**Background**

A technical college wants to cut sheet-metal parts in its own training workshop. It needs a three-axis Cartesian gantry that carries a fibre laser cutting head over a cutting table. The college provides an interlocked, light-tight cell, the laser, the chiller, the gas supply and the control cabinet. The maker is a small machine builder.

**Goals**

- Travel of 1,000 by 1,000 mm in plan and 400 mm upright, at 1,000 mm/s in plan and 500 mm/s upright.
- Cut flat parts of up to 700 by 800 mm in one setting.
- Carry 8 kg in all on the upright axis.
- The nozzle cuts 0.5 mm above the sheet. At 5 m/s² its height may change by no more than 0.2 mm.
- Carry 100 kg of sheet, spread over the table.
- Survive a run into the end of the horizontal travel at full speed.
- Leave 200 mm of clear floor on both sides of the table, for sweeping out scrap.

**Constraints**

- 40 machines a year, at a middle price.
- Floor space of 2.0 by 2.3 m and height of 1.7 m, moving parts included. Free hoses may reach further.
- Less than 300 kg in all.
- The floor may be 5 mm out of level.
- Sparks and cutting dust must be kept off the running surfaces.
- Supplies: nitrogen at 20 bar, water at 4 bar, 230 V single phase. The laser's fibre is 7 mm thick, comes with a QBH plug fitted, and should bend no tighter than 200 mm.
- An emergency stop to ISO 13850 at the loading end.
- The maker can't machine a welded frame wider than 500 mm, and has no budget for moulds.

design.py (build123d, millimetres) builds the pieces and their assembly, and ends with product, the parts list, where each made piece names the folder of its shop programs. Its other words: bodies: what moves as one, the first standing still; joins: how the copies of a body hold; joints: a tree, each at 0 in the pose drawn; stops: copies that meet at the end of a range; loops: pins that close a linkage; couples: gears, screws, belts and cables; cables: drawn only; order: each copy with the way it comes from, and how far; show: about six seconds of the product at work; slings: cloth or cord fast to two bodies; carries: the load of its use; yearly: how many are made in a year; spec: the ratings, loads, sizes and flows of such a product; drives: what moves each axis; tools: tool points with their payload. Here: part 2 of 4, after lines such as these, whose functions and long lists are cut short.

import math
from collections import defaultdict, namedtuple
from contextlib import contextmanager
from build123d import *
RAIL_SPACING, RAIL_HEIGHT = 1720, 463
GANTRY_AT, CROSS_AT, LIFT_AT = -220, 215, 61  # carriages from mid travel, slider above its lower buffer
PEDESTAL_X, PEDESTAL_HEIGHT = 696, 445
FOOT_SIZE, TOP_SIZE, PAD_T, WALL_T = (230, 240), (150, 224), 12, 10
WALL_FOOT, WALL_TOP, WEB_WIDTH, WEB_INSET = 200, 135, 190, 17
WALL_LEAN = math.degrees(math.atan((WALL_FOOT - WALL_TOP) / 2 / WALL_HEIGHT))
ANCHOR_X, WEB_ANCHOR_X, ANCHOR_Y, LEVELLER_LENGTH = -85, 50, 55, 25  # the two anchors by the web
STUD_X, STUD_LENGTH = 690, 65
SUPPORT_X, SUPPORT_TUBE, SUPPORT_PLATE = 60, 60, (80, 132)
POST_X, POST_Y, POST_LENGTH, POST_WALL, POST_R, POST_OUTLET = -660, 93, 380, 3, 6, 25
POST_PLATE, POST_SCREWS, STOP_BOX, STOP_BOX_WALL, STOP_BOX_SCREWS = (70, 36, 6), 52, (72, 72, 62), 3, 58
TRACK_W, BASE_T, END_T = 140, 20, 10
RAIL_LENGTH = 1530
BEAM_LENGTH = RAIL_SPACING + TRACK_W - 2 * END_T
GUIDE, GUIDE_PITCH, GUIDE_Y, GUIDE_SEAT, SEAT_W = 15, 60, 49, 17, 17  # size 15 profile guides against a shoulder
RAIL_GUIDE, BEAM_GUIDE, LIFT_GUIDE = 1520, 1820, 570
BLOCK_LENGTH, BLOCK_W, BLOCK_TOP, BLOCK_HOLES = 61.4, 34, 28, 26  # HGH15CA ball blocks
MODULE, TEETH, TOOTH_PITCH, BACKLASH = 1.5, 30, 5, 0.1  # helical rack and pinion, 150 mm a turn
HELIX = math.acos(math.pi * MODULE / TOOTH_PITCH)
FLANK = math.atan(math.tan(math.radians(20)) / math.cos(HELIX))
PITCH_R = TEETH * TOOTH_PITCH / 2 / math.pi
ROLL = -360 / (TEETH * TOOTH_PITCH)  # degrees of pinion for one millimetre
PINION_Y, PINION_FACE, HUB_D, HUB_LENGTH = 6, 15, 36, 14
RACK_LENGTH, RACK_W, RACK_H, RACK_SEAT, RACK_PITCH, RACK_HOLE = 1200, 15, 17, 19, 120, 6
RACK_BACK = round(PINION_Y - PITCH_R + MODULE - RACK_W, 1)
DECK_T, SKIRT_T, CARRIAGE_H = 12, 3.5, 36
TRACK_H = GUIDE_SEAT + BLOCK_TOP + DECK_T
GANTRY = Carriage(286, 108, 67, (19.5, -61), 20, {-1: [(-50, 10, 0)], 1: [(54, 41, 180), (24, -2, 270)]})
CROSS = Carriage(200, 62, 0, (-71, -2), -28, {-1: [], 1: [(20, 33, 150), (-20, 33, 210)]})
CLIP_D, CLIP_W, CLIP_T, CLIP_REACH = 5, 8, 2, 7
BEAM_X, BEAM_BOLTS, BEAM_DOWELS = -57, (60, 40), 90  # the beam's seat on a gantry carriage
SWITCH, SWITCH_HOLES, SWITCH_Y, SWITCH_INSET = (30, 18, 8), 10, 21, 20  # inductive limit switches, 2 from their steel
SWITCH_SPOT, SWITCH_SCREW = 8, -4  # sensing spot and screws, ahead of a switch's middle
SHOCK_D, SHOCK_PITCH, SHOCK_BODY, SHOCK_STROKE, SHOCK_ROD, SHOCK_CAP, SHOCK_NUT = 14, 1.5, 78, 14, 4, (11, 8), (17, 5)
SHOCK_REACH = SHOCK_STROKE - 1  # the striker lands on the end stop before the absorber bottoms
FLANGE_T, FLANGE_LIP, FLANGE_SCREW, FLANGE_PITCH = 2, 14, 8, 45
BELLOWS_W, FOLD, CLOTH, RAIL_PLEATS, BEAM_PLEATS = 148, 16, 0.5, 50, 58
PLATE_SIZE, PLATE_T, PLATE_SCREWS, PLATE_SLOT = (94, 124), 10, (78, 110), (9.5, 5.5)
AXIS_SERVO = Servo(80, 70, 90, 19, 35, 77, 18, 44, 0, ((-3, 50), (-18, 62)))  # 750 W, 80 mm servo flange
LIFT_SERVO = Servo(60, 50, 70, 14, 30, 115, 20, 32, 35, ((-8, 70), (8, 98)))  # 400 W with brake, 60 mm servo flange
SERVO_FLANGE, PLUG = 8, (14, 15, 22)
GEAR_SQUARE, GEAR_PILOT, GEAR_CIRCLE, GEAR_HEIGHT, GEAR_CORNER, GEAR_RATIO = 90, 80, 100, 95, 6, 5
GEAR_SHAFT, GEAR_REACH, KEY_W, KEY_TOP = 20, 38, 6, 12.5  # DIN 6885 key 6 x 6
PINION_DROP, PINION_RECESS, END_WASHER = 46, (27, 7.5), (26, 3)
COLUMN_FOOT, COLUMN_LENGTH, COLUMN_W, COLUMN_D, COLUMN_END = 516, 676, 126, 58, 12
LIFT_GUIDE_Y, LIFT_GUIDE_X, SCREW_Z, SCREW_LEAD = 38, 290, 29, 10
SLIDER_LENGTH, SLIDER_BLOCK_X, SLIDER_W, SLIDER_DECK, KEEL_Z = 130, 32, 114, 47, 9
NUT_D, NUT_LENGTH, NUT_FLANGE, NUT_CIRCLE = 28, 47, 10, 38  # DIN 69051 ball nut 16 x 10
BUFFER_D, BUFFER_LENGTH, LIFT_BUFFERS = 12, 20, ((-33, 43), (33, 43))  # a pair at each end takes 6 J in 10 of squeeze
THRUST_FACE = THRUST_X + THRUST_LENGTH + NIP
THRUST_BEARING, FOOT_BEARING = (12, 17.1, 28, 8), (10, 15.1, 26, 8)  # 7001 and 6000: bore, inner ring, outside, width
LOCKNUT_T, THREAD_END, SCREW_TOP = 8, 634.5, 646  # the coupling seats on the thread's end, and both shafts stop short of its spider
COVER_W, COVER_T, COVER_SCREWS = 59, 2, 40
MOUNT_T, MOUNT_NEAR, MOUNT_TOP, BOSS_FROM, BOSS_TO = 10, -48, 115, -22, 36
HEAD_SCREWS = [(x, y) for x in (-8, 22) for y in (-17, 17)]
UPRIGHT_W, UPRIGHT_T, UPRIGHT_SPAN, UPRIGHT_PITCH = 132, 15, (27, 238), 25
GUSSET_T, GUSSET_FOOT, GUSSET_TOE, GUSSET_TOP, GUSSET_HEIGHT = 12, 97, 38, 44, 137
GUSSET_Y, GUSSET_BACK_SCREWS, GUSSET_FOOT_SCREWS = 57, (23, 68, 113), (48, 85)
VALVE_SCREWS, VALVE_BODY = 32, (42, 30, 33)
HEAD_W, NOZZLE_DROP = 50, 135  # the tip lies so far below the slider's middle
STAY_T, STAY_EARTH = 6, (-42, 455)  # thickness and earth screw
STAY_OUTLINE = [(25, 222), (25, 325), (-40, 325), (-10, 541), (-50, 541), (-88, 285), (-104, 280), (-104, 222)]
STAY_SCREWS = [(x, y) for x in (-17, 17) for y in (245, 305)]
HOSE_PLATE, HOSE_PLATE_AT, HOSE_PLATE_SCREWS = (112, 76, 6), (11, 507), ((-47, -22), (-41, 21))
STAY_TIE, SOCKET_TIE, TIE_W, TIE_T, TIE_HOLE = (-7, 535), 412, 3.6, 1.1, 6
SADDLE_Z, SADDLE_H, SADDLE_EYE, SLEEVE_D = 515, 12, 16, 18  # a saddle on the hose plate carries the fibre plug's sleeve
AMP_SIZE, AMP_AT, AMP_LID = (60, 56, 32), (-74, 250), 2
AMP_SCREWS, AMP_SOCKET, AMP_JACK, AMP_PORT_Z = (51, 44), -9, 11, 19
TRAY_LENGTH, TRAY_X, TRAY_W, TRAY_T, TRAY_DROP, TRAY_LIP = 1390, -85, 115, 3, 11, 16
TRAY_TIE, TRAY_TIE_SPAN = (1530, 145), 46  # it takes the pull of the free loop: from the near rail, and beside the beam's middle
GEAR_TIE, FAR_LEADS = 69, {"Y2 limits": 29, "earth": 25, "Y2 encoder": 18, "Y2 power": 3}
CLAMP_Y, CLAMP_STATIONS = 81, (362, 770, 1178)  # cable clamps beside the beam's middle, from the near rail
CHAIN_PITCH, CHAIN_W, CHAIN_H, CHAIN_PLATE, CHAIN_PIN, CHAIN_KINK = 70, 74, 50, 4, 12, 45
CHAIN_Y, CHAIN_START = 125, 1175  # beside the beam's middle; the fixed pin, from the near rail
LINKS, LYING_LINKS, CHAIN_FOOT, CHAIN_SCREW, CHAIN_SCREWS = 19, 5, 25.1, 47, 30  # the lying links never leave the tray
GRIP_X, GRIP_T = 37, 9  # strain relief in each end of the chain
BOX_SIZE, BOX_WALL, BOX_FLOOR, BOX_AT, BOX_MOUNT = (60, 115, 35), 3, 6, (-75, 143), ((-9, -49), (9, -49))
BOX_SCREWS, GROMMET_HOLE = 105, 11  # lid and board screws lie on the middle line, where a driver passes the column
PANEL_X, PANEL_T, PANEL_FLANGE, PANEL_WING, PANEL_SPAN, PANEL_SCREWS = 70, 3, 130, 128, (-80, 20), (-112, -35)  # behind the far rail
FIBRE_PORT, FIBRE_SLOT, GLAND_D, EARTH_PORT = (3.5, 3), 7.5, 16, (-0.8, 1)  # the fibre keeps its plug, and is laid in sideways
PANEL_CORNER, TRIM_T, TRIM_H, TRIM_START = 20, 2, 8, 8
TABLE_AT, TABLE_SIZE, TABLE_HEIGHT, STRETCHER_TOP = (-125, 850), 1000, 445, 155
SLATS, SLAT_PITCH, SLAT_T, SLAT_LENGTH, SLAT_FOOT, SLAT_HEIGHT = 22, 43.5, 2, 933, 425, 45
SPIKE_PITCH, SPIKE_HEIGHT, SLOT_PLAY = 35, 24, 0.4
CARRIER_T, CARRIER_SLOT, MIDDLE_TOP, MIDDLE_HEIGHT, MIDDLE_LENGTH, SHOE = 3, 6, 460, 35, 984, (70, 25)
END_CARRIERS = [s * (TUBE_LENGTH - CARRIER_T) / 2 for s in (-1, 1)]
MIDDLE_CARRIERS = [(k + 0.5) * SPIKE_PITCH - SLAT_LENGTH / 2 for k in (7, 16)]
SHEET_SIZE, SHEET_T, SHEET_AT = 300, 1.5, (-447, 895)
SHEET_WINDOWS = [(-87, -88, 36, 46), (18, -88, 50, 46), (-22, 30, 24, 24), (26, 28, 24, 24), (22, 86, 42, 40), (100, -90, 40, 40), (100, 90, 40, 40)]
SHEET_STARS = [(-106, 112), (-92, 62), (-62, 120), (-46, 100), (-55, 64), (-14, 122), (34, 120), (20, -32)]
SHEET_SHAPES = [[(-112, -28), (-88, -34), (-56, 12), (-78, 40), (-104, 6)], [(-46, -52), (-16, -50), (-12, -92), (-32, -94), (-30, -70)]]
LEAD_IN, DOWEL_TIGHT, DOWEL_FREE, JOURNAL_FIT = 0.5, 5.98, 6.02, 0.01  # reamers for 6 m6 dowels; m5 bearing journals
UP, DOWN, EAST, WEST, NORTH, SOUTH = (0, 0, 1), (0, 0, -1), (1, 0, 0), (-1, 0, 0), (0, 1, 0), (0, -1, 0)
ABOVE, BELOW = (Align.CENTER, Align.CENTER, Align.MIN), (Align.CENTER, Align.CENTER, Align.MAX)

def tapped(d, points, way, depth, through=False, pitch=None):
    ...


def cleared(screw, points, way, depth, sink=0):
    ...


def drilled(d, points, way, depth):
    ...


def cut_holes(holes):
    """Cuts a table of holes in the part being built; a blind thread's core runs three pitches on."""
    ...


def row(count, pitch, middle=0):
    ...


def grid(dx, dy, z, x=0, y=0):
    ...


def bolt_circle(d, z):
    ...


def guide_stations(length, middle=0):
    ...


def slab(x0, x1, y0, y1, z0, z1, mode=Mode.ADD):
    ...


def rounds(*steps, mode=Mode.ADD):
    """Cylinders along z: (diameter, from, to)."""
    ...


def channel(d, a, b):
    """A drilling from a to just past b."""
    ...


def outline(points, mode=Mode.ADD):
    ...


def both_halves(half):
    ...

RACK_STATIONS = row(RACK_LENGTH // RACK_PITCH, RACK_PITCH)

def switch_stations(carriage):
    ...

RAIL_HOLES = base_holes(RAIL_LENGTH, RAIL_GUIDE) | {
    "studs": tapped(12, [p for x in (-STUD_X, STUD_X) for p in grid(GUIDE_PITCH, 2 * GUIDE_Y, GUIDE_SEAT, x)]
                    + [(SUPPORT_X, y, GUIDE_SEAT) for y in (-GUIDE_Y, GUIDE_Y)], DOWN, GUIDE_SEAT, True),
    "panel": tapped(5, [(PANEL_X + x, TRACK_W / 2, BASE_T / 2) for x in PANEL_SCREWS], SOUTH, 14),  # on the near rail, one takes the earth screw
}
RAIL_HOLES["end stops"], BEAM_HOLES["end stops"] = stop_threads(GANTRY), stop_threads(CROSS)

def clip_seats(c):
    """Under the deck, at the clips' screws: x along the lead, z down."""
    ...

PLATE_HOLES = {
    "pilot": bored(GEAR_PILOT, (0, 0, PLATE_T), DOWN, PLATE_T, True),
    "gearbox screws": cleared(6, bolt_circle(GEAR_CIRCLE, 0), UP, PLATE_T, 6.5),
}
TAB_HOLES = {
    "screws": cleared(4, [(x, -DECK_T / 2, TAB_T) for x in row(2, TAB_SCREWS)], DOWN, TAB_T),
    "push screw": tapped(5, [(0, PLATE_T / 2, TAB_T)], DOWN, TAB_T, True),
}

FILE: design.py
def make_slat():
    start, root = -SLAT_LENGTH / 2, SLAT_HEIGHT - SPIKE_HEIGHT
    spike = ((0.5, root), (SPIKE_PITCH / 2 - 0.5, SLAT_HEIGHT), (SPIKE_PITCH / 2 + 0.5, SLAT_HEIGHT), (SPIKE_PITCH - 0.5, root))
    spikes = [(start + k * SPIKE_PITCH + x, y) for k in range(math.ceil(SLAT_LENGTH / SPIKE_PITCH)) for x, y in spike]
    with BuildPart() as part:
        with BuildSketch():
            outline([(start, 0), (start, root), *spikes[1:], (spikes[-1][0], 0)])
            Rectangle(SLAT_LENGTH, 3 * SLAT_HEIGHT, mode=Mode.INTERSECT)
            for stations, top in ((END_CARRIERS, TABLE_HEIGHT), (MIDDLE_CARRIERS, MIDDLE_TOP)):
                with Locations(*[(x, 0) for x in stations]):
                    Rectangle(CARRIER_T + 2 * SLOT_PLAY, 2 * (top - CARRIER_SLOT - SLAT_FOOT), mode=Mode.SUBTRACT)
        extrude(amount=SLAT_T)
    return part.part


def make_trial_sheet():
    with BuildPart() as part:
        with BuildSketch():
            RectangleRounded(SHEET_SIZE, SHEET_SIZE, 2)
            for x, y, width, length in SHEET_WINDOWS:
                with Locations((x, y)):
                    Rectangle(width, length, mode=Mode.SUBTRACT)
            with Locations(*SHEET_STARS):
                outline([(13, 0), (4, 4), (0, 15), (-4, 4), (-13, 0), (-4, -4), (0, -15), (4, -4)], Mode.SUBTRACT)
            for shape in SHEET_SHAPES:
                outline(shape, Mode.SUBTRACT)
        extrude(amount=SHEET_T)
    return part.part


# ================================================================ bought motion parts
def guide_section(play=0):
    side, waist = GUIDE / 2 + play, GUIDE / 2 - 2 + play
    return both_halves([(side, 0), (side, 4), (waist, 6), (waist, 8.5), (side, 10.5), (side, GUIDE - 1), (side - 1, GUIDE + play)])


def guide_holes(length):
    return {"screws": cleared(4, [(x, 0, GUIDE) for x in guide_stations(length)], DOWN, GUIDE, 5.3)._replace(head=7.5)}


def make_guide(length):
    with BuildPart() as part:
        Box(length, GUIDE, GUIDE, align=ABOVE)
        chamfer([edge for edge in part.edges().filter_by(Axis.X, reverse=True) if edge.center().Z > 0], 1)  # lead-ins for the blocks
        with BuildSketch(Plane.YZ):
            outline(guide_section())
        extrude(amount=length, both=True, mode=Mode.INTERSECT)
        cut_holes(guide_holes(length))
    return part.part


BLOCK_THREADS = {"screws": tapped(4, grid(BLOCK_HOLES, BLOCK_HOLES, BLOCK_TOP), DOWN, 5)}


def make_ball_block():
    with BuildPart() as part:
        slab(-19.7, 19.7, -BLOCK_W / 2, BLOCK_W / 2, 4.3, BLOCK_TOP)
        slab(-BLOCK_LENGTH / 2, BLOCK_LENGTH / 2, 0.5 - BLOCK_W / 2, BLOCK_W / 2 - 0.5, 4.3, BLOCK_TOP - 4)  # return caps and wipers
        with BuildSketch(Plane.YZ):
            outline(guide_section(0.04))
        extrude(amount=BLOCK_LENGTH, both=True, mode=Mode.SUBTRACT)
        cut_holes(BLOCK_THREADS)
    return part.part


RACK_HOLES = {"screws": cleared(4, [(x, RACK_HOLE, RACK_H) for x in RACK_STATIONS], DOWN, RACK_H, 5)}


def make_rack():
    """Its back is y = 0; a tooth gap lies at x = 0 at the height of the pinion's middle."""
    root, gap = RACK_W - 2.25 * MODULE, TOOTH_PITCH / 4 + BACKLASH / 2
    wide, narrow = gap + MODULE * math.tan(FLANK), gap - 1.25 * MODULE * math.tan(FLANK)
    gaps = row(RACK_LENGTH // TOOTH_PITCH + 3, TOOTH_PITCH, -(RACK_H - PINION_FACE / 2) * math.tan(HELIX))
    teeth = [(x + u, y) for x in gaps for u, y in ((-wide, RACK_W), (-narrow, root), (narrow, root), (wide, RACK_W))]
    with BuildPart() as part:
        with BuildSketch():
            outline([(teeth[0][0], 0), *teeth, (teeth[-1][0], 0)])
        extrude(amount=RACK_H / math.cos(HELIX), dir=(math.sin(HELIX), 0, math.cos(HELIX)))
        Box(RACK_LENGTH, 4 * RACK_W, 4 * RACK_H, mode=Mode.INTERSECT)
        cut_holes(RACK_HOLES)
    return part.part


PINION_THREADS = {"set screw": tapped(5, [(HUB_D / 2, 0, PINION_FACE + HUB_LENGTH / 2)], WEST, HUB_D / 2 - KEY_TOP, True)}


def make_pinion():
    """Right-handed, for the left-handed rack."""
    base = PITCH_R * math.cos(FLANK)

    def half_tooth(r):
        pressure = math.acos(min(base / r, 1))
        return math.pi / 2 / TEETH + math.tan(FLANK) - FLANK - math.tan(pressure) + pressure

    radii = [PITCH_R + k * MODULE for k in (-1.25, 0, 1)]
    tooth = [(r, -half_tooth(r)) for r in radii] + [(r, half_tooth(r)) for r in reversed(radii)]
    rim = [(r * math.sin(a + k * math.tau / TEETH), -r * math.cos(a + k * math.tau / TEETH)) for k in range(TEETH) for r, a in tooth]
    twist = math.degrees(PINION_FACE * math.tan(HELIX) / PITCH_R)
    with BuildPart() as part:
        with BuildSketch(Plane.XY.rotated((0, 0, -twist / 2)), mode=Mode.PRIVATE) as section:
            outline(rim)
        add(Solid.extrude_linear_with_rotation(section.sketch.face(), (0, 0, 0), (0, 0, PINION_FACE), twist))
        rounds((HUB_D, PINION_FACE, PINION_FACE + HUB_LENGTH))
        Hole(GEAR_SHAFT / 2)
        rounds((PINION_RECESS[0], 0, PINION_RECESS[1]), mode=Mode.SUBTRACT)
        slab(0, KEY_TOP + 0.3, -KEY_W / 2, KEY_W / 2, 0, PINION_FACE + HUB_LENGTH, Mode.SUBTRACT)
        cut_holes(PINION_THREADS)
    return part.part


GEARBOX_THREADS = {
    "output flange": tapped(6, bolt_circle(GEAR_CIRCLE, 0), UP, 11),
    "motor flange": tapped(5, bolt_circle(AXIS_SERVO.circle, GEAR_HEIGHT), DOWN, 10),
}


def make_gearbox_case():
    with BuildPart() as part:
        for square, z0, z1 in ((GEAR_SQUARE, 0, 42), (AXIS_SERVO.square, 64, GEAR_HEIGHT)):
            with BuildSketch(Plane.XY.offset(z0)) as section:
                Rectangle(square, square)
                chamfer(section.vertices(), GEAR_CORNER)
            extrude(amount=z1 - z0)
        rounds((GEAR_PILOT - 0.04, -3, 0), (82, 42, 64))
        chamfer(part.edges().sort_by(Axis.Z)[0], LEAD_IN)
        rounds((25.1, -3, 22), (47.1, 3.95, 16.05), (70.5, 22, 48), (30.1, 48, 62), (42.1, 50.95, 58.05), (44, 62, GEAR_HEIGHT),
               (AXIS_SERVO.pilot, GEAR_HEIGHT - 4, GEAR_HEIGHT), mode=Mode.SUBTRACT)
        with Locations(Plane((0, 0, 78), z_dir=NORTH)):  # way in for the clamp hub's key
            rounds((8, 0, GEAR_SQUARE), mode=Mode.SUBTRACT)
        cut_holes(GEARBOX_THREADS)
    return part.part


SHAFT_THREADS = {"end screw": tapped(6, [(0, 0, -GEAR_REACH)], UP, 16)}  # DIN 332 centre hole


def make_gearbox_output():
    """Keyed shaft, bearing, carrier and three planets at their pitch circles"""
    with BuildPart() as part:
        rounds((GEAR_SHAFT - 0.02, -GEAR_REACH, 0), (25, PINION_FACE + HUB_LENGTH - PINION_DROP, 23), (47, 4, 16), (66, 23, 30))
        chamfer(part.edges().sort_by(Axis.Z)[0], 1)
        slab(0, KEY_TOP, -KEY_W / 2, KEY_W / 2, 1.5 - GEAR_REACH, 19.5 - GEAR_REACH)
        with PolarLocations(22, 3):
            rounds((26, 30, 46))
        cut_holes(SHAFT_THREADS)
    return part.part


def make_gearbox_input():
    """Sun, bearing and clamp hub"""
    with BuildPart() as part:
        rounds((17.5, 31, 49), (30, 49, 66), (42, 51, 58), (40, 66, 88))
        rounds((AXIS_SERVO.shaft, GEAR_HEIGHT - AXIS_SERVO.reach - 1, 88), mode=Mode.SUBTRACT)
        slab(0, 20, -0.75, 0.75, 68, 88, Mode.SUBTRACT)
    return part.part


def servo_holes(s):
    return {"screws": cleared(5, bolt_circle(s.circle, SERVO_FLANGE), DOWN, SERVO_FLANGE)}


def rotor_steps(s):
    """Front bearing, magnet drum, rear bearing and any brake disc."""
    end = s.length - s.brake
    return [(s.shaft + 16, 2, 11), (s.drum, 16, end - 17), (s.shaft + 12, end - 12, end - 4)] + [(s.drum + 8, end + 14, end + 18)] * bool(s.brake)


def plug_seats(s):
    return [Pos(x, -s.square / 2, z) for x, z in s.plugs]


def plug_spigot(mode, tight=0):
    """Keyed by one cut corner."""
    u, v = 4 + tight, 6 + tight
    with BuildSketch(Plane.XZ, mode=Mode.PRIVATE) as section:
        outline([(-u, -v), (u, -v), (u, 3), (1, v), (-u, v)])
    return extrude(section.sketch, -5, mode=mode)


def make_servo_stator(s):
    with BuildPart() as part:
        with BuildSketch():
            RectangleRounded(s.square, s.square, 4)
        extrude(amount=SERVO_FLANGE)
        with BuildSketch(Plane.XY.offset(SERVO_FLANGE)):
            Rectangle(s.square, s.square)
            with GridLocations(*[s.circle / math.sqrt(2) + 19] * 2, 2, 2):  # channels for the flange screws
                RectangleRounded(30, 30, 5, mode=Mode.SUBTRACT)
        extrude(amount=s.length - SERVO_FLANGE)
        rounds((s.pilot - 0.04, -3, 0))
        chamfer(part.edges().sort_by(Axis.Z)[0], LEAD_IN)
        rounds((s.shaft + 0.1, -3, s.length), *[(d + 0.1, z0 - 0.05, z1 + 0.05) for d, z0, z1 in rotor_steps(s)], mode=Mode.SUBTRACT)
        socket = plug_spigot(Mode.PRIVATE)
        with Locations(*plug_seats(s)):
            add(socket, mode=Mode.SUBTRACT)
        cut_holes(servo_holes(s))
    return part.part


def make_servo_rotor(s):
    with BuildPart() as part:
        rounds((s.shaft, -s.reach, s.length + 5), *rotor_steps(s), (35, s.length + 5, s.length + 7))  # the last is the code disc
        chamfer(part.edges().sort_by(Axis.Z)[0], 1)
    return part.part


def make_encoder(s):
    with BuildPart() as part:
        with BuildSketch():
            RegularPolygon(s.square / 2 - 1, 8, major_radius=False, rotation=22.5)
        extrude(amount=s.cap - 1)
        chamfer(part.edges().group_by(Axis.Z)[-1], 2)
        rounds((s.square - 18, s.cap - 1, s.cap))
        with PolarLocations(s.square / 2 - 4.5, 4, 45):  # the cap's own screws, each in a notch
            with Locations((2, 0, s.cap)):
                Box(11, 7, 8, align=BELOW, mode=Mode.SUBTRACT)
            rounds((5.5, s.cap - 8, s.cap - 5))
        rounds((42, 0, s.cap - 5), mode=Mode.SUBTRACT)
    return part.part


def make_motor_plug():
    width, depth, height = PLUG
    with BuildPart() as part:
        slab(-width / 2, width / 2, -depth, 0, -height / 2, height / 2)
        chamfer(part.edges().group_by(Axis.Y)[0], 2)
        with Locations((0, -depth / 2)):
            rounds((10, -height / 2 - 6, -height / 2))
        plug_spigot(Mode.ADD, 0.02)
    return part.part


def make_ball_screw():
    """Its ball track is left plain"""
    shoulder = THRUST_FACE - 2 * THRUST_BEARING[3]
    with BuildPart() as part:
        rounds((FOOT_BEARING[0] + JOURNAL_FIT, -FOOT_BEARING[3], 0), (13.5, 0, 3), (16, 3, shoulder),
               (THRUST_BEARING[0] + JOURNAL_FIT, shoulder, THRUST_FACE), (12, THRUST_FACE, THREAD_END), (10, THREAD_END, SCREW_TOP))
        chamfer([part.edges().sort_by(Axis.Z)[k] for k in (0, -1)], LEAD_IN)
    return part.part


NUT_HOLES = {
    "screws": cleared(5, bolt_circle(NUT_CIRCLE, NUT_FLANGE), DOWN, NUT_FLANGE),
    "spare": cleared(5, [(x, 0, NUT_FLANGE) for x in row(2, NUT_CIRCLE)], DOWN, NUT_FLANGE),
}


def make_ball_nut():
    with BuildPart() as part:
        with BuildSketch():
            Circle(24)
            Rectangle(48, 40, mode=Mode.INTERSECT)
        extrude(amount=NUT_FLANGE)
        rounds((NUT_D - 0.04, -NUT_LENGTH, 0))
        chamfer(part.edges().sort_by(Axis.Z)[0], LEAD_IN)
        Hole(8.04)
        cut_holes(NUT_HOLES)
    return part.part


def make_inner_ring(bearing):
    bore, ring, _, width = bearing
    with BuildPart() as part:
        rounds((ring, 0, width))
        Hole(bore / 2)
    return part.part


def make_outer_ring(bearing):
    """With its balls and seals"""
    _, ring, outside, width = bearing
    with BuildPart() as part:
        rounds((outside, 0, width))
        rounds((ring + 0.1, 0, width), (outside - 4, 0, 0.3), (outside - 4, width - 0.3, width), mode=Mode.SUBTRACT)
    return part.part


def make_coupling():
    with BuildPart() as part:
        rounds((30, 0, 12), (28, 12, 23), (30, 23, 35))
        rounds((10, 0, 17), (LIFT_SERVO.shaft, 17, 35), mode=Mode.SUBTRACT)
        for z in (0, 25):
            slab(0, 15, -0.5, 0.5, z, z + 10, Mode.SUBTRACT)
    return part.part


def make_bellows(length, pleats):
    """A U of coated fabric, folded in by FOLD between its crests."""
    with BuildPart() as part:
        for k in range(2 * pleats + 1):
            side, top = BELLOWS_W / 2 - FOLD * (k % 2), CARRIAGE_H - FOLD * (k % 2)
            with BuildSketch(Plane.YZ.offset(k * length / 2 / pleats)):
                outline(both_halves([(side, top), (side, 0), (side - CLOTH, 0), (side - CLOTH, top - CLOTH)]))
        loft(ruled=True)
        for x in (0, length - 1):  # end frames
            with BuildSketch(Plane.YZ.offset(x)):
                outline(both_halves([(BELLOWS_W / 2, CARRIAGE_H), (BELLOWS_W / 2, 0), (BELLOWS_W / 2 - FOLD, 0), (BELLOWS_W / 2 - FOLD, CARRIAGE_H - FOLD)]))
            extrude(amount=1)
    return part.part


def bellows_lengths(length, c, at):
    """Behind and ahead of a carriage that stands at this x of its track."""
    room = (length - c.length) / 2 - 2 * FLANGE_T
    return room + at, room - at


RAIL_BELLOWS, BEAM_BELLOWS = bellows_lengths(RAIL_LENGTH, GANTRY, GANTRY_AT), bellows_lengths(BEAM_LENGTH, CROSS, -CROSS_AT)
SWITCH_SCREWS = {"screws": cleared(3, [(SWITCH_SCREW, y, 5) for y in row(2, SWITCH_HOLES)], DOWN, 5)}


def make_limit_switch():
    with BuildPart() as part:
        Box(*SWITCH, align=ABOVE)
        chamfer(part.edges().filter_by(Axis.Z), 1)
        with BuildSketch(*[Plane(p, EAST, UP) for p in SWITCH_SCREWS["screws"].points]):  # pockets for a nut or a head
            RegularPolygon(2.85, 6, major_radius=False)
        extrude(amount=SWITCH[2], mode=Mode.SUBTRACT)
        cut_holes(SWITCH_SCREWS)
    return part.part


def make_buffer():
    with BuildPart() as part:
        rounds((BUFFER_D, 0, BUFFER_LENGTH), (4, -8, 0))
        chamfer(part.edges().sort_by(Axis.Z)[-1], 1.5)
    return part.part


SHOCK_MOUTH = SHOCK_REACH - SHOCK_CAP[1] - SHOCK_STROKE  # z runs out of the end stop's face
SHOCK_PISTON = (9, SHOCK_MOUTH - 13, SHOCK_MOUTH - 5)


def make_absorber_body():
    """The oil chamber and return spring behind its piston are left off"""
    with BuildPart() as part:
        rounds((SHOCK_D, SHOCK_MOUTH - SHOCK_BODY, SHOCK_MOUTH))
        chamfer(part.edges().filter_by(GeomType.CIRCLE), 0.8)
        rounds((SHOCK_ROD, SHOCK_MOUTH - 5, SHOCK_MOUTH), SHOCK_PISTON, mode=Mode.SUBTRACT)
        slab(-SHOCK_D, SHOCK_D, -0.8, 0.8, SHOCK_MOUTH - SHOCK_BODY, SHOCK_MOUTH - SHOCK_BODY + 2, Mode.SUBTRACT)
    return part.part


def make_absorber_plunger():
    """Fully out."""
    with BuildPart() as part:
        rounds(SHOCK_PISTON, (SHOCK_ROD, SHOCK_MOUTH - 5, SHOCK_REACH), (SHOCK_CAP[0], SHOCK_REACH - SHOCK_CAP[1], SHOCK_REACH))
        chamfer(part.edges().sort_by(Axis.Z)[-1], 1)
    return part.part


# ================================================================ bought chain
def chain_cheeks(x, reach, outer):
    """A pair of side plates round the pin at x: outer ones with eyes, or inner ones with pins."""
    face = CHAIN_W / 2 - CHAIN_PLATE * (1 if outer else 2)
    for side in (1, -1):
        with BuildSketch(Plane.XZ.offset(side * face), mode=Mode.PRIVATE) as cheek:
            with Locations((x, 0)):
                Circle(CHAIN_H / 2)
                Rectangle(reach, CHAIN_H, align=(Align.MIN if outer else Align.MAX, Align.CENTER))
        extrude(cheek.sketch, side * (CHAIN_PLATE if outer else CHAIN_PLATE - 0.3))
        with Locations(Plane((x, -side * face, 0), z_dir=(0, -side, 0))):
            if outer:
                rounds((CHAIN_PIN + 0.4, 0, CHAIN_PLATE), mode=Mode.SUBTRACT)
            else:
                rounds((CHAIN_PIN, 0, 2 * CHAIN_PLATE))


def make_chain_link():
    """The stops that end its kink at 0 and 45 degrees are left off"""
    inside, waist = CHAIN_W / 2 - 2 * CHAIN_PLATE, CHAIN_H / 2 + 1
    with BuildPart() as part:
        for side in (1, -1):
            slab(waist, CHAIN_PITCH - waist, side * inside, side * CHAIN_W / 2, -CHAIN_H / 2, CHAIN_H / 2)
            slab(15, CHAIN_PITCH - 15, -inside, inside, side * (CHAIN_H / 2 - CHAIN_PLATE), side * CHAIN_H / 2)  # cross bars
        chain_cheeks(0, CHAIN_PITCH - waist, True)
        chain_cheeks(CHAIN_PITCH, CHAIN_PITCH - waist, False)
    return part.part


def chain_end_holes(way):
    return {"screws": cleared(5, [(way * CHAIN_SCREW, y, 5 - CHAIN_FOOT) for y in row(2, CHAIN_SCREWS)], DOWN, 5)}


def make_chain_end(way):
    """way: 1 for the moving end, which has the eyes; -1 for the fixed end, which has the pins."""
    with BuildPart() as part:
        slab(way * 32, way * 60, -CHAIN_W / 2, CHAIN_W / 2, -CHAIN_FOOT, 5 - CHAIN_FOOT)
        chain_cheeks(0, 60, way > 0)
        cut_holes(chain_end_holes(way))
    return part.part


def make_cable_grip():
    """It opens in three layers to take the lines; drawn as one"""
    with BuildPart() as part:
        with BuildSketch(Plane.YZ):
            Rectangle(CHAIN_W - 4 * CHAIN_PLATE - 0.4, 2 * (CHAIN_FOOT - 5))
            for run in LINES.values():
                if run.lane:
                    with Locations(run.lane):
                        Circle(run.d / 2, mode=Mode.SUBTRACT)
        extrude(amount=GRIP_T / 2, both=True)
    return part.part


# ================================================================ bought cutting head and electrics
HEAD_THREADS = {
    "mount": tapped(5, [(HEAD_W / 2, y, NOZZLE_DROP + x) for x, y in HEAD_SCREWS], WEST, 11),
    "stay": tapped(4, [(x, HEAD_W / 2, z) for x, z in STAY_SCREWS], SOUTH, 11),
}
HEAD_FOOT, HEAD_TOP, SOCKET_TOP, FIBRE_TOP = 63, 343, 420, 585
COLLAR_R, BUNDLE_R, BUNDLE_TURN = 19, 7.5, 240  # the fibre socket's collar, and the hoses that are tied to it
WINDOW_Z, LENSES = 92, (150, 285)  # focus 150, collimator 100
WINDOW_T = 5  # stock fused silica window 30 x 5, which bears the gas's pressure
HEAD_PORTS = {"gas": (-16, 112), "water in": (-2, 200), "water out": (-16, 300)}  # elbows on the near face
ELBOW_Y = -HEAD_W / 2 - 13


def make_head_body():
    with BuildPart() as part:
        for square, z0, z1, corner in ((60, HEAD_FOOT, 110, 6), (HEAD_W, 110, 215, 2), (HEAD_W - 4, 215, 221, 2), (HEAD_W, 221, HEAD_TOP, 3)):
            with BuildSketch(Plane.XY.offset(z0)) as section:
                Rectangle(square, square)
                chamfer(section.vertices(), corner)
            extrude(amount=z1 - z0)
        for x, z in HEAD_PORTS.values():
            slab(x - 5, x + 5, -HEAD_W / 2 - 18, -HEAD_W / 2, z, z + 12)
        with Locations(*[Plane((-HEAD_W / 2, y, LENSES[0]), z_dir=WEST) for y in row(2, 28)]):  # beam centring knobs
            rounds((12, 0, 7))
        rounds((27, HEAD_FOOT, HEAD_TOP), *[(30.1, z - 2, z + 2) for z in LENSES], mode=Mode.SUBTRACT)
        slab(-19, 19, -30, 19, WINDOW_Z - 6, WINDOW_Z + 6, Mode.SUBTRACT)
        (gas, gas_z), (cold, cold_z), (warm, warm_z) = [(x, z + 6) for x, z in HEAD_PORTS.values()]
        # Gas enters under the window, and water climbs past the collimator
        channel(4, (gas, ELBOW_Y, gas_z + 6), (gas, ELBOW_Y, gas_z))
        channel(5, (gas, ELBOW_Y - 3, gas_z), (gas, -17, gas_z))
        channel(3, (gas, -18, gas_z), (-22, -18, gas_z))
        channel(3.5, (-22, -18, gas_z + 2), (-22, -18, WINDOW_Z - 16))
        channel(3, (-22, -18, WINDOW_Z - 15), (-9, -7, WINDOW_Z - 15))
        for x, z in ((cold, cold_z), (warm, warm_z)):
            channel(4, (x, ELBOW_Y, z + 6), (x, ELBOW_Y, z))
            channel(5, (x, ELBOW_Y - 3, z), (x, -17.5, z))
        channel(4, (cold, -19, cold_z), (warm, -19, warm_z))
        cut_holes(HEAD_THREADS)
    return part.part


def make_window_drawer():
    with BuildPart() as part:
        slab(-18.9, 18.9, -30, 18.9, -6, 6)
        slab(-23, 23, -35, -30, -9, 9)
        with Locations(*[Plane((x, -35, 0), z_dir=SOUTH) for x in row(2, 32)]):
            rounds((10, 0, 7))
        rounds((27, -6, 6), (30.1, -WINDOW_T / 2, WINDOW_T / 2), mode=Mode.SUBTRACT)
    return part.part


def make_window():
    with BuildPart() as part:
        Cylinder(15, WINDOW_T)
    return part.part


def make_lens():
    with BuildPart() as part:
        with BuildSketch(Plane.XZ):
            with BuildLine():
                Polyline((0, 4), (0, -2), (15, -2), (15, 2), (13, 2))
                TangentArc((0, 4), (13, 2), tangent=(1, 0))
            make_face()
        revolve(axis=Axis.Z)
    return part.part


def turned(profile):
    with BuildPart() as part:
        with BuildSketch(Plane.XZ):
            outline(profile)
        revolve(axis=Axis.Z)
    return part.part


def make_sensor_cone():
    return turned([(6, 24), (17, 24), (17, 30), (24, 43), (30, 43), (32, 45), (32, 56), (28, 57), (28, HEAD_FOOT), (13.5, HEAD_FOOT)])


def make_ceramic_ring():
    return turned([(5, 14), (12, 14), (14, 18), (14, 24), (6, 24)])


def make_nozzle():
    return turned([(0.75, 0), (2.5, 0), (14, 10), (14, 14), (5, 14), (0.75, 3)])


def make_fibre_socket():
    return turned([(8, HEAD_TOP), (21, HEAD_TOP), (21, 356), (24, 356), (24, 368), (16, 372), (16, 388), (COLLAR_R, 388), (COLLAR_R, SOCKET_TOP - 2), (17, SOCKET_TOP), (8, SOCKET_TOP)])


def make_fibre_plug():
    """QBH connector."""
    return turned([(0, 385), (7, 385), (8, 386), (8, SOCKET_TOP), (12, SOCKET_TOP), (12, 500), (SLEEVE_D / 2, 506), (SLEEVE_D / 2, 550), (5, FIBRE_TOP), (0, FIBRE_TOP)])


VALVE_HOLES = {"screws": cleared(4, [(x, 0, VALVE_BODY[2]) for x in row(2, VALVE_SCREWS)], DOWN, VALVE_BODY[2])}


def make_gas_valve():
    with BuildPart() as part:
        Box(*VALVE_BODY, align=ABOVE)
        with BuildSketch(Plane.XY.offset(VALVE_BODY[2])):
            RectangleRounded(23, 28, 4)
        extrude(amount=44)
        rounds((14, 77, 84))
        for x in row(2, 22):  # elbows
            slab(x - 6, x + 6, -33, -15, 10, 24)
        cut_holes(VALVE_HOLES)
    return part.part


def hexagon(across, z0, z1, mode=Mode.ADD):
    with BuildSketch(Plane.XY.offset(z0), mode=Mode.PRIVATE) as section:
        RegularPolygon(across / 2, 6, major_radius=False)
    add(extrude(section.sketch, z1 - z0, mode=Mode.PRIVATE), mode=mode)


SOCKET_HEIGHT, SOCKET_TAIL, PLUG_LENGTH = 12, 18, 36


def make_panel_socket():
    """IEC 61076-2 M12 at both ends: female toward the machine, male toward the cabinet; its contacts are left off"""
    with BuildPart() as part:
        hexagon(16, 0, 4)
        rounds((12, -SOCKET_TAIL, 0), (15, 4, SOCKET_HEIGHT))
        rounds((12, 4, SOCKET_HEIGHT), (8.3, -SOCKET_TAIL, 9 - SOCKET_TAIL), mode=Mode.SUBTRACT)
        slab(3.3, 4.5, -0.7, 0.7, 1 - SOCKET_TAIL, 9 - SOCKET_TAIL)  # key
    return part.part


AMP_TOP = AMP_SIZE[1] / 2 + SOCKET_HEIGHT
AMP_HOLES = {
    "stay": tapped(3, [(x, 0, 0) for x in row(2, AMP_SCREWS[0])], UP, 9),
    "socket": tapped(12, [(AMP_SOCKET, AMP_TOP, AMP_PORT_Z)], SOUTH, 8, True, 1),
    "jack": tapped(6, [(AMP_JACK, AMP_SIZE[1] / 2, AMP_PORT_Z)], SOUTH, 7, True, 0.75),
}


def make_height_amplifier():
    """Matched to the head: it drives the lead's screen as a guard, makes up for temperature and bears the piercing plasma. Its inside"""
    width, length, depth = AMP_SIZE
    with BuildPart() as part:
        with BuildSketch():
            RectangleRounded(width, length, 3)
        extrude(amount=depth)
        with BuildSketch(Plane.XY.offset(depth - AMP_LID)):  # the lid's seam
            RectangleRounded(width, length, 3)
            offset(amount=-0.5, mode=Mode.SUBTRACT)
        extrude(amount=-0.5, mode=Mode.SUBTRACT)
        with Locations(*grid(*AMP_SCREWS, depth)):
            rounds((5.5, 0, 2))
        with Locations(Plane((AMP_SOCKET, length / 2, AMP_PORT_Z), z_dir=NORTH)):
            hexagon(16, 0, 4)
            rounds((15, 4, SOCKET_HEIGHT))
        cut_holes(AMP_HOLES)
    return part.part


def make_fibre_gland():
    """It is split to go round the fibre; drawn as one"""
    with BuildPart() as part:
        hexagon(20, 0, 5)
        rounds((GLAND_D, -10, 0), (19, 5, 20), (12, 20, 45))
        Hole(LINES["fibre"].d / 2)
    return part.part


def make_round_plug():
    return turned([(0, -6), (6, -6), (6, 0), (7.5, 0), (7.5, 10), (6.5, 11), (6.5, 26), (4.5, PLUG_LENGTH), (0, PLUG_LENGTH)])


def make_bulkhead(bore):
    with BuildPart() as part:
        hexagon(16, 0, 6)
        rounds((12, -12, 0), (14, 6, 18))
        Hole(bore / 2)
    return part.part


def make_sensor_jack():
    with BuildPart() as part:
        hexagon(9, 0, 3)
        rounds((6, -5, 0), (6.5, 3, 9), (8, 9, 16), (4.5, 16, 26))
    return part.part


def make_stop_button():
    return turned([(0, -14), (11, -14), (11, 0), (15, 0), (15, 9), (9, 9), (9, 16), (20, 16), (20, 22), (14, 27), (0, 28)])


def make_contact_block():
    with BuildPart() as part:
        Box(30, 30, 40, align=BELOW)
        rounds((22, -14, 0), mode=Mode.SUBTRACT)
    return part.part


STOP_BOX_HOLES = {
    "screws": cleared(5, [(x, 0, STOP_BOX_WALL) for x in row(2, POST_SCREWS)], DOWN, STOP_BOX_WALL),
    "lead": drilled(GROMMET_HOLE, [(0, 0, STOP_BOX_WALL)], DOWN, STOP_BOX_WALL),
    "lid": drilled(2.3, grid(STOP_BOX_SCREWS, STOP_BOX_SCREWS, STOP_BOX[2]), DOWN, 9),
}
STOP_LID_HOLES = {
    "screws": cleared(3, grid(STOP_BOX_SCREWS, STOP_BOX_SCREWS, STOP_BOX_WALL), DOWN, STOP_BOX_WALL),
    "button": drilled(22.5, [(0, 0, STOP_BOX_WALL)], DOWN, STOP_BOX_WALL),  # IEC 60947-5-1, 22 mm
}


def make_stop_box():
    width, length, depth = STOP_BOX
    with BuildPart() as part:
        with BuildSketch():
            RectangleRounded(width, length, 6)
        extrude(amount=depth)
        with BuildSketch(Plane.XY.offset(STOP_BOX_WALL)):
            RectangleRounded(width - 2 * STOP_BOX_WALL, length - 2 * STOP_BOX_WALL, 3)
            with GridLocations(width, length, 2, 2):
                RectangleRounded(22, 22, 4, mode=Mode.SUBTRACT)
        extrude(amount=depth, mode=Mode.SUBTRACT)
        cut_holes(STOP_BOX_HOLES)
    return part.part


def make_stop_lid():
    with BuildPart() as part:
        with BuildSketch():
            RectangleRounded(*STOP_BOX[:2], 6)
        extrude(amount=STOP_BOX_WALL)
        chamfer(part.edges().group_by(Axis.Z)[-1], 1)
        cut_holes(STOP_LID_HOLES)
    return part.part


def make_grommet(bore, hole, wall):
    r = hole / 2
    return turned([(bore / 2, -wall - 2), (r - 0.3, -wall - 2), (r + 0.6, -wall), (r, -wall), (r, 0), (r + 1.2, 0), (r + 1.2, 1.5), (bore / 2, 1.5)])


def make_edge_trim():
    """Pushed onto the top and the end of the panel's wing; the origin is the panel's."""
    (low, high), middle = PANEL_SPAN, -PANEL_T / 2
    with BuildPart() as part:
        with BuildLine(Plane.YZ.offset(middle)):
            FilletPolyline((TRIM_START, high), (PANEL_WING, high), (PANEL_WING, low), radius=PANEL_CORNER)
        with BuildSketch(Plane.XZ.offset(-TRIM_START)) as section:
            with Locations((middle, high + TRIM_T)):
                Rectangle(PANEL_T + 2 * TRIM_T, TRIM_H, align=(Align.CENTER, Align.MAX))
            fillet(section.vertices().group_by(Axis.Y)[-1], 3)
            with Locations((middle, high)):
                Rectangle(PANEL_T, TRIM_H, align=(Align.CENTER, Align.MAX), mode=Mode.SUBTRACT)
        sweep()
    return part.part


def make_cable_clamp():
    """Holds three lines, one above the other."""
    with BuildPart() as part:
        with BuildSketch(Plane.XZ):
            with Locations((0, 9.5)):
                RectangleRounded(10, 19, 1)
                RectangleRounded(7, 16, 1, mode=Mode.SUBTRACT)
        extrude(amount=10, both=True)
    return part.part


def make_lead_clip():
    """The origin is under its screw."""
    with BuildPart() as part:
        slab(-CLIP_W / 2, CLIP_W / 2, -CLIP_REACH, CLIP_W / 2, 0, CLIP_T)
        Hole(1.7)
        with Locations(Plane((0, -CLIP_REACH, CLIP_D / 2), z_dir=EAST)):
            Cylinder(CLIP_D / 2, CLIP_W)
            Cylinder(1.5, CLIP_W, mode=Mode.SUBTRACT)
    return part.part


SADDLE_BACK = HEAD_W / 2 + STAY_T
SADDLE_THREADS = {"screw": tapped(4, [(0, SADDLE_BACK, 0)], SOUTH, 8)}


def make_plug_saddle():
    """The origin is on the axis of the fibre plug."""
    r = SLEEVE_D / 2
    with BuildPart() as part:
        slab(-r, r, 5, SADDLE_BACK, -SADDLE_H / 2, SADDLE_H / 2)
        Hole(r)
        slab(-r, r, SADDLE_EYE, SADDLE_EYE + 2, -2.5, 2.5, Mode.SUBTRACT)
        cut_holes(SADDLE_THREADS)
    return part.part


def tie_round(bundle, head):
    """A narrow cable tie, drawn tight round a sketch; head is the place of its lock."""
    with BuildPart() as part:
        with BuildSketch():
            add(bundle)
            offset(amount=TIE_T)
            add(bundle, mode=Mode.SUBTRACT)
        extrude(amount=TIE_W / 2, both=True)
        with Locations(head):
            Box(4, 5, TIE_W + 2, align=(Align.MIN, Align.CENTER, Align.CENTER))
    return part.part


def make_plug_tie():
    with BuildSketch() as bundle:
        Circle(SLEEVE_D / 2)
        Rectangle(SLEEVE_D, SADDLE_EYE, align=(Align.CENTER, Align.MIN))
    return tie_round(bundle.sketch, Pos(SLEEVE_D / 2 + 0.5, 4))


def make_stay_tie():
    """Through the hose plate, and round the stay and the lines that lie on its face."""
    hole, back, edge = STAY_TIE[0] - 1.7, SADDLE_BACK + HOSE_PLATE[2], STAY_OUTLINE[4][0] - 1.5
    with BuildSketch() as bundle:
        outline([(hole, back), (HOSE_PLATE_AT[0] - HOSE_PLATE[0] / 2, back), (edge, SADDLE_BACK), (edge, 21), (-46, 16.5), (-19, 20), (hole, HEAD_W / 2)])
    return tie_round(bundle.sketch, Pos(edge - 0.5, 26) * Rot(0, 0, 180))

def make_socket_tie():
    """Round the fibre socket's collar, and three hoses on its +x side."""
    apart = COLLAR_R + BUNDLE_R
    lean = math.acos((COLLAR_R - BUNDLE_R) / apart)
    side = [(x + r * math.cos(lean), r * math.sin(lean)) for x, r in ((0, COLLAR_R), (apart, BUNDLE_R))]
    with BuildSketch() as bundle:
        Circle(COLLAR_R)
        with Locations((apart, 0)):
            Circle(BUNDLE_R)
        outline(side + [(x, -y) for x, y in reversed(side)])
    return tie_round(bundle.sketch, Pos(apart + BUNDLE_R + 0.5, 0))


def make_tray_tie():
    """Under the tray's floor, and up round the lines."""
    side, top = TRAY_TIE_SPAN / 2 - 1.7, 42
    with BuildSketch() as bundle:
        Rectangle(2 * side, top, align=(Align.CENTER, Align.MIN))
        fillet(bundle.vertices().group_by(Axis.Y)[-1], 10)
    return tie_round(bundle.sketch, Pos(0, top + 0.5) * Rot(0, 0, 90))


def make_gearbox_tie():
    """Round the gearbox's motor flange, and the leads that lie on its back."""
    side, flat = AXIS_SERVO.square / 2, AXIS_SERVO.square / 2 - GEAR_CORNER
    leads = [(x, side + LINES[line].d) for line, x in reversed(FAR_LEADS.items())]
    with BuildSketch() as bundle:
        outline(both_halves([(flat, side), (side, flat), (side, -flat), (flat, -side)]) + leads)
    return tie_round(bundle.sketch, Pos(-side - 0.5, 0) * Rot(0, 0, 180))


TIE_X = 552  # 12 above the slider's wings when it meets its buffers


def make_cable_tie():
    """Round the column and the lines that climb its back."""
    side, front = COLUMN_W / 2, COLUMN_D + COVER_T
    loop = [(side, 0), (side, COLUMN_D), (COVER_W / 2, front), (-COVER_W / 2, front), (-side, COLUMN_D), (-side, 0), (-side + 6, -12), (16, -12)]
    with BuildPart() as part:
        with BuildSketch(Plane.YZ):
            outline(loop)
            offset(amount=1.5, kind=Kind.INTERSECTION)
            outline(loop, Mode.SUBTRACT)
        extrude(amount=7.6)
        slab(-2, 9.6, -50, -40, -20, -13)
    return part.part


# ================================================================ standard parts
def make_cap_screw(d, length):
    head, key = {3: (5.5, 2.5), 4: (7, 3), 5: (8.5, 4), 6: (10, 5)}[d]
    with BuildPart() as part:
        rounds((d, -length, 0), (head, 0, d))
        hexagon(key, 0.45 * d, d, Mode.SUBTRACT)
    return part.part


def make_button_screw(d, length):
    with BuildPart() as part:
        add(turned([(0, -length), (d / 2, -length), (d / 2, 0), (0.95 * d, 0), (0.86 * d, 0.22 * d), (0.4 * d, 0.55 * d), (0, 0.55 * d)]))
        hexagon(0.6 * d, 0.2 * d, d, Mode.SUBTRACT)
    return part.part


def make_tapping_screw(length):
    with BuildPart() as part:
        rounds((2.9, -length, 0), (5.6, 0, 2.2))
        chamfer(part.edges().sort_by(Axis.Z)[-1], 0.8)
        slab(-1.5, 1.5, -0.35, 0.35, 0.8, 2.2, Mode.SUBTRACT)
        slab(-0.35, 0.35, -1.5, 1.5, 0.8, 2.2, Mode.SUBTRACT)
    return part.part


def make_set_screw(d, length):
    with BuildPart() as part:
        rounds((d, -length, 0))
        hexagon(d / 2, -0.45 * d, 0, Mode.SUBTRACT)
    return part.part


def make_stud():
    with BuildPart() as part:
        rounds((12, -STUD_LENGTH, 0))
    return part.part


def make_levelling_screw():
    with BuildPart() as part:
        rounds((12, -LEVELLER_LENGTH, 0))
        hexagon(18, 0, 7.5)
    return part.part


def make_nut(d, across, height, flange=0):
    with BuildPart() as part:
        hexagon(across, 0, height)
        if flange:
            rounds((flange, 0, 2.5))
        Hole(d / 2)
    return part.part


def make_lock_nut():
    with BuildPart() as part:
        hexagon(8, 0, 4.7)
        rounds((7.3, 4.7, 6.2))
        Hole(2.5)
    return part.part


def make_washer(bore, d, t):
    with BuildPart() as part:
        rounds((d, 0, t))
        Hole(bore / 2)
    return part.part


def make_dowel():
    with BuildPart() as part:
        rounds((6, 0, 16))
        chamfer(part.edges().filter_by(GeomType.CIRCLE), 0.6)
    return part.part


# ================================================================ where each copy stands, in the order of assembly
PLACES, BODIES, JOINS, JOINTS, COUPLES, DRIVES, STOPS, SLINGS = defaultdict(list), defaultdict(list), [], [], [], [], [], []
# Screws and studs in metal that have no lock nut are set with medium thread locker; bolted seats and earth points are masked bare
ORDER = []
benches = [ORDER]

RAILS = [Pos(0, y, RAIL_HEIGHT) for y in (0, RAIL_SPACING)]
DECKS = [rail * Pos(GANTRY_AT, 0, TRACK_H) for rail in RAILS]
BEAM = Pos(GANTRY_AT + BEAM_X, RAIL_SPACING / 2, RAIL_HEIGHT + TRACK_H) * Rot(0, 0, -90)
SADDLE = BEAM * Pos(-CROSS_AT, 0, TRACK_H)
COLUMN = Plane((GANTRY_AT + BEAM_X - TRACK_W / 2 - UPRIGHT_T, RAIL_SPACING / 2 + CROSS_AT, COLUMN_FOOT), x_dir=UP, z_dir=WEST).location
SLIDER = COLUMN * Pos(BUFFER_LENGTH + LIFT_AT + SLIDER_LENGTH / 2, 0, 0)
HEAD = Pos((SLIDER * Pos(-NOZZLE_DROP, 0, MOUNT_TOP + HEAD_W / 2)).position)
FACING, ENDWISE = Plane.XZ.location, Plane.YZ.location  # z toward -y; z toward +x
STAY = HEAD * Pos(0, HEAD_W / 2, 0) * FACING
AMPLIFIER = STAY * Pos(*AMP_AT)
JUNCTION = SADDLE * Pos(BOX_AT[0], TRACK_W / 2, BOX_AT[1]) * FACING
VALVE = SADDLE * Pos(GUSSET_Y, (GUSSET_TOP - TRACK_W) / 2, GUSSET_HEIGHT) * Rot(0, 0, 90)
PANEL = RAILS[1] * Pos(PANEL_X, TRACK_W / 2, 0)
POST_FOOT = Pos(POST_X, RAIL_SPACING + POST_Y, PEDESTAL_HEIGHT)
POST = POST_FOOT * Pos(0, 0, POST_PLATE[2])
STOP_LID = POST * Pos(0, 0, POST_LENGTH + POST_PLATE[2] + STOP_BOX[2])
BUTTON = STOP_LID * Pos(0, 0, STOP_BOX_WALL)
TABLE = Pos(*TABLE_AT)
CLAMP_X, TRAY_FLOOR = GANTRY_AT + BEAM_X + CLAMP_Y, RAIL_HEIGHT + TRACK_H - TRAY_DROP + TRAY_T
CHAIN_X, CHAIN_LOW = GANTRY_AT + BEAM_X + CHAIN_Y, TRAY_FLOOR + CHAIN_FOOT
TRAY, TRAY_TIE_X = BEAM * Pos(TRAY_X, TRACK_W / 2, -TRAY_DROP), GANTRY_AT + BEAM_X + TRAY_TIE[1]
FAR_TIE = DECKS[1] * Pos(GANTRY.drive_x, PINION_Y, PLATE_T + GEAR_TIE)
MOTORS = {}


def point(place, *p):
    return [round(v, 3) for v in (place * Pos(*p)).position]


def toward(place, way):
    return [round(v, 6) for v in (place * Pos(way)).position - place.position]


def on_screw(x):
    return COLUMN * Pos(x, 0, SCREW_Z) * ENDWISE


def mouths(place, holes):
    """Where a head bears in each hole, z pointing out."""
    return [place * Plane(Vector(p) + Vector(holes.way) * holes.sink, z_dir=-Vector(holes.way)).location for p in holes.points]


def put(name, place, body):
    PLACES[name].append(place)
    BODIES[body].append(f"{name}-{len(PLACES[name])}")
    return BODIES[body][-1]


def bring(copies, way=UP, travel=60):
    benches[-1].append({"put": list(copies), "from": list(way), "travel": travel})
    return copies


def fit(name, places, body, way=UP, travel=60):
    return bring([put(name, place, body) for place in places], way, travel)


def fit_one(name, place, body, way=UP, travel=60):
    return fit(name, [place], body, way, travel)[0]


def fasten(name, place, holes, body, travel=50):
    return fit(name, mouths(place, holes), body, toward(place, -Vector(holes.way)), travel)


def earth_stud(place, holes):
    seat, = mouths(place, holes)
    fit_one("Cap screw M5x12", seat, "frame", toward(seat, UP), 20)
    fit_one("Lock nut M5", seat * Pos(0, 0, -holes.depth) * Rot(180, 0, 0), "frame", toward(seat, DOWN), 15)


def join(kind, copy, *others):
    JOINS.extend([copy, other, kind] for other in others)


def tie(name, place, body, *held):
    ORDER.append({"put": [put(name, place, body)], "in_place": "tied"})
    join("tie", BODIES[body][-1], *held)


def dowel(copy, place, holes, body, proud):
    join("press", copy, *fit("Dowel", [p * Pos(0, 0, proud - 16) for p in mouths(place, holes)], body, toward(place, -Vector(holes.way)), 30))


@contextmanager
def bench(name, way=UP, travel=100, path=None):
    """What is fitted inside is built aside, then brought in as one."""
    benches.append([])
    yield
    ORDER.append({"group": name, "steps": benches.pop()})
    benches[-1].append({"put": ["@" + name], **({"path": path} if path else {"from": list(way), "travel": travel})})


def lay_pedestal(name, place, rear):
    pad = Pos() if rear > 0 else Pos(0, 0, PAD_T) * Rot(180, 0, 0)  # foot and top are turned over for the left side
    with bench(name):  # MIG stitch welds; their beads are left off
        foot = fit_one("Foot plate", place * pad, "frame")
        web = fit_one("Pedestal web", place * Pos((WALL_FOOT + WALL_TOP) / 4 - WEB_INSET, 0, PEDESTAL_HEIGHT / 2) * Rot(0, -90 - WALL_LEAN, 0)
                      * Pos(0, 0, -WALL_T / 2), "frame")
        walls = fit("Pedestal wall", [place * Pos(0, y, PAD_T) * FACING for y in (-WEB_WIDTH / 2, WEB_WIDTH / 2 + WALL_T)], "frame", UP, 450)
        top = fit_one("Pedestal top", place * Pos(0, 0, PEDESTAL_HEIGHT - PAD_T) * pad, "frame")
        for wall in walls:
            join("weld", wall, foot, web, top)
    seat = place * Pos(ANCHOR_X, rear * ANCHOR_Y, 0)
    for piece, z in (("Thin nut M12", PAD_T), ("Levelling screw", LEVELLER_LENGTH)):
        ORDER.append({"put": [put(piece, seat * Pos(0, 0, z), "frame")], "path": [[0, 0, 40], toward(place, (-120, 0, 0))]})


def lay_guides(name, length, places, body, travel=60):
    for place in places:
        fit_one(name, place, body, toward(place, UP), travel)
        fasten("Cap screw M4x16", place, guide_holes(length)["screws"], body, travel)


def lay_track(track, guide, length, body):
    lay_guides(guide, length, [track * Pos(0, y, GUIDE_SEAT) for y in (-GUIDE_Y, GUIDE_Y)], body)
    seat = track * Pos(0, RACK_BACK, RACK_SEAT)
    rack = fit_one("Rack", seat, body)
    fasten("Cap screw M4x20", seat, RACK_HOLES["screws"], body)
    return rack


def lay_rail(name, rail):
    """The rail stands on ten studs; a nut above and one below each pedestal or post top level it."""
    for x, turn, rear in ((-PEDESTAL_X, 180, -1), (PEDESTAL_X, 0, 1)):
        lay_pedestal(f"{name} pedestal {'left' if x < 0 else 'right'}", Pos(x, rail.position.Y) * Rot(0, 0, turn), rear)
    with bench(f"{name} support"):  # MIG fillet welds
        foot, post, top = (fit_one(piece, Pos(SUPPORT_X, rail.position.Y, z), "frame") for piece, z in (
            ("Support plate", 0), ("Support tube", PAD_T), ("Support plate", PEDESTAL_HEIGHT - PAD_T)))
        join("weld", post, foot, top)
    studs = [rail * Pos(x, y, 0) for x, y, _ in RAIL_HOLES["studs"].points]
    gap = PEDESTAL_HEIGHT - RAIL_HEIGHT
    with bench(f"{name} rail"):
        fit_one("Rail base", rail, "frame")
        rack = lay_track(rail, "Rail guide", RAIL_GUIDE, "frame")
        fit("Levelling stud", [p * Pos(0, 0, GUIDE_SEAT - 1) for p in studs], "frame", DOWN)
        fit("Flange nut M12", [p * Pos(0, 0, gap) for p in studs], "frame", DOWN)
    for side in (-1, 1):  # in through the pedestal's open side
        ORDER.append({"put": [put("Flange nut M12", p * Pos(0, 0, gap - PAD_T) * Rot(180, 0, 0), "frame") for p in studs if p.position.X * side > 0],
                      "path": [[0, 0, -40], [-side * 220, 0, 0]]})
    return rack


def lay_carriage(name, c, holes, deck, body):
    """Two blocks are pressed to the datum skirt; the other two are left snug, and tightened once the carriage runs on its guides."""
    copy = fit_one(name, deck, body)
    fit("Ball block", [deck * Pos(p) for p in grid(2 * c.block_x, 2 * GUIDE_Y, -DECK_T - BLOCK_TOP)], body, DOWN)
    fasten("Cap screw M4x12", deck, holes["block screws"], body)
    seats = [deck * Pos(x, SWITCH_Y, -DECK_T) * Rot(180, 0, 90 - 90 * side) for side, x in switch_stations(c).items()]
    fit("Limit switch", seats, body, DOWN)
    fasten("Cap screw M3x16", deck, holes["switches"], body)  # from above, so that a switch is changed with the carriage in place
    for seat in seats:
        fit("Nut M3", [seat * Pos(p) for p in SWITCH_SCREWS["screws"].points], body, DOWN)
    join("snap", *fasten("Deck grommet", deck, holes["switch leads"], body), copy)
    for piece, z in (("Lead clip", 0), ("Cap screw M3x8", CLIP_T)):
        fit(piece, [deck * seat * Pos(0, 0, z) for seat in clip_seats(c)], body, DOWN)
    fasten("Cap screw M5x12", deck, holes["earth screw"], body)
    return copy


def lay_servo(axis, kind, s, place, body, turning):
    stator, rotor, _ = bring([put(f"{kind} stator", place, body), put(f"{kind} rotor", place, turning),
                              put(f"{kind} encoder", place * Pos(0, 0, s.length), body)])
    fasten("Cap screw M5x16", place, servo_holes(s)["screws"], body, 160)
    # Each plug is pressed into its keyed socket; its latch is left off
    join("press", stator, *fit("Motor plug", [place * seat for seat in plug_seats(s)], body, toward(place, SOUTH), 20))
    MOTORS[axis] = place
    return stator, rotor


def lay_drive(axis, joint, sense, c, at, deck, body, rack, turn):
    """Servo, 5:1 gearbox and pinion: 2.39 N m x 5 x 0.94 / 23.87 mm = 470 N, and 30 mm a motor turn."""
    plate = deck * Pos(c.drive_x, PINION_Y, 0)
    flange = plate * Pos(0, 0, PLATE_T)
    shaft = flange * Rot(0, 0, ROLL * (at + c.drive_x) % 360)
    slow, fast = f"{axis} pinion", f"{axis} rotor"
    with bench(f"{axis} drive", path=[toward(deck, (-1, 3.4, 0)), [0, 0, 240]]):
        _, output, hub = bring([put("Gearbox case", flange, body), put("Gearbox output", shaft, slow), put("Gearbox input", flange, fast)])
        fit_one("Gearbox plate", plate, body, DOWN)
        fasten("Cap screw M6x12", plate, PLATE_HOLES["gearbox screws"], body)
        wheel = shaft * Pos(0, 0, -PINION_DROP)
        pinion = fit_one("Pinion", wheel, slow, DOWN)
        recess = wheel * Pos(0, 0, PINION_RECESS[1]) * Rot(180, 0, 0)
        for piece, z in (("End washer", 0), ("Button screw M6x16", END_WASHER[1])):
            fit_one(piece, recess * Pos(0, 0, z), slow, DOWN)
        fit_one("Set screw M5x6", wheel * Pos(KEY_TOP + 6, 0, PINION_FACE + HUB_LENGTH / 2) * ENDWISE, slow, toward(wheel, EAST), 20)
        stator, rotor = lay_servo(axis, "Axis servo", AXIS_SERVO, flange * Pos(0, 0, GEAR_HEIGHT) * Rot(0, 0, turn), body, fast)
        join("clamp", hub, rotor)
    for name, z in (("Washer M5", PLATE_T), ("Cap screw M5x20", PLATE_T + 1)):
        fit(name, [plate * Pos(p) for p in grid(*PLATE_SCREWS, z)], body)
    tab, out = deck * Pos(c.drive_x, TRACK_W / 2, 0) * Rot(0, 0, 180) * FACING, toward(deck, NORTH)
    fit_one("Jack tab", tab, body, out, 20)
    fasten("Cap screw M4x12", tab, TAB_HOLES["screws"], body, 20)
    fit_one("Set screw M5x12", tab * Pos(0, PLATE_T / 2, PINION_Y + PLATE_SIZE[1] / 2 - TRACK_W / 2 + 12), body, out, 20)
    fasten("Nut M5", tab, TAB_HOLES["push screw"], body, 20)
    JOINTS.extend({"name": n, "type": "hinge", "on": body, "moves": n, "at": point(flange, 0, 0, 0), "axis": UP} for n in (slow, fast))
    COUPLES.append({"follows": slow, "drive": joint, "ratio": sense * ROLL, "between": [pinion, rack], "unit": True})
    COUPLES.append({"follows": fast, "drive": slow, "ratio": GEAR_RATIO, "between": [hub, output], "unit": True})
    DRIVES.append({"joint": joint, "by": [stator, rotor], "rated": 470, "peak": 1400, "speed": 1000, "brake": False})
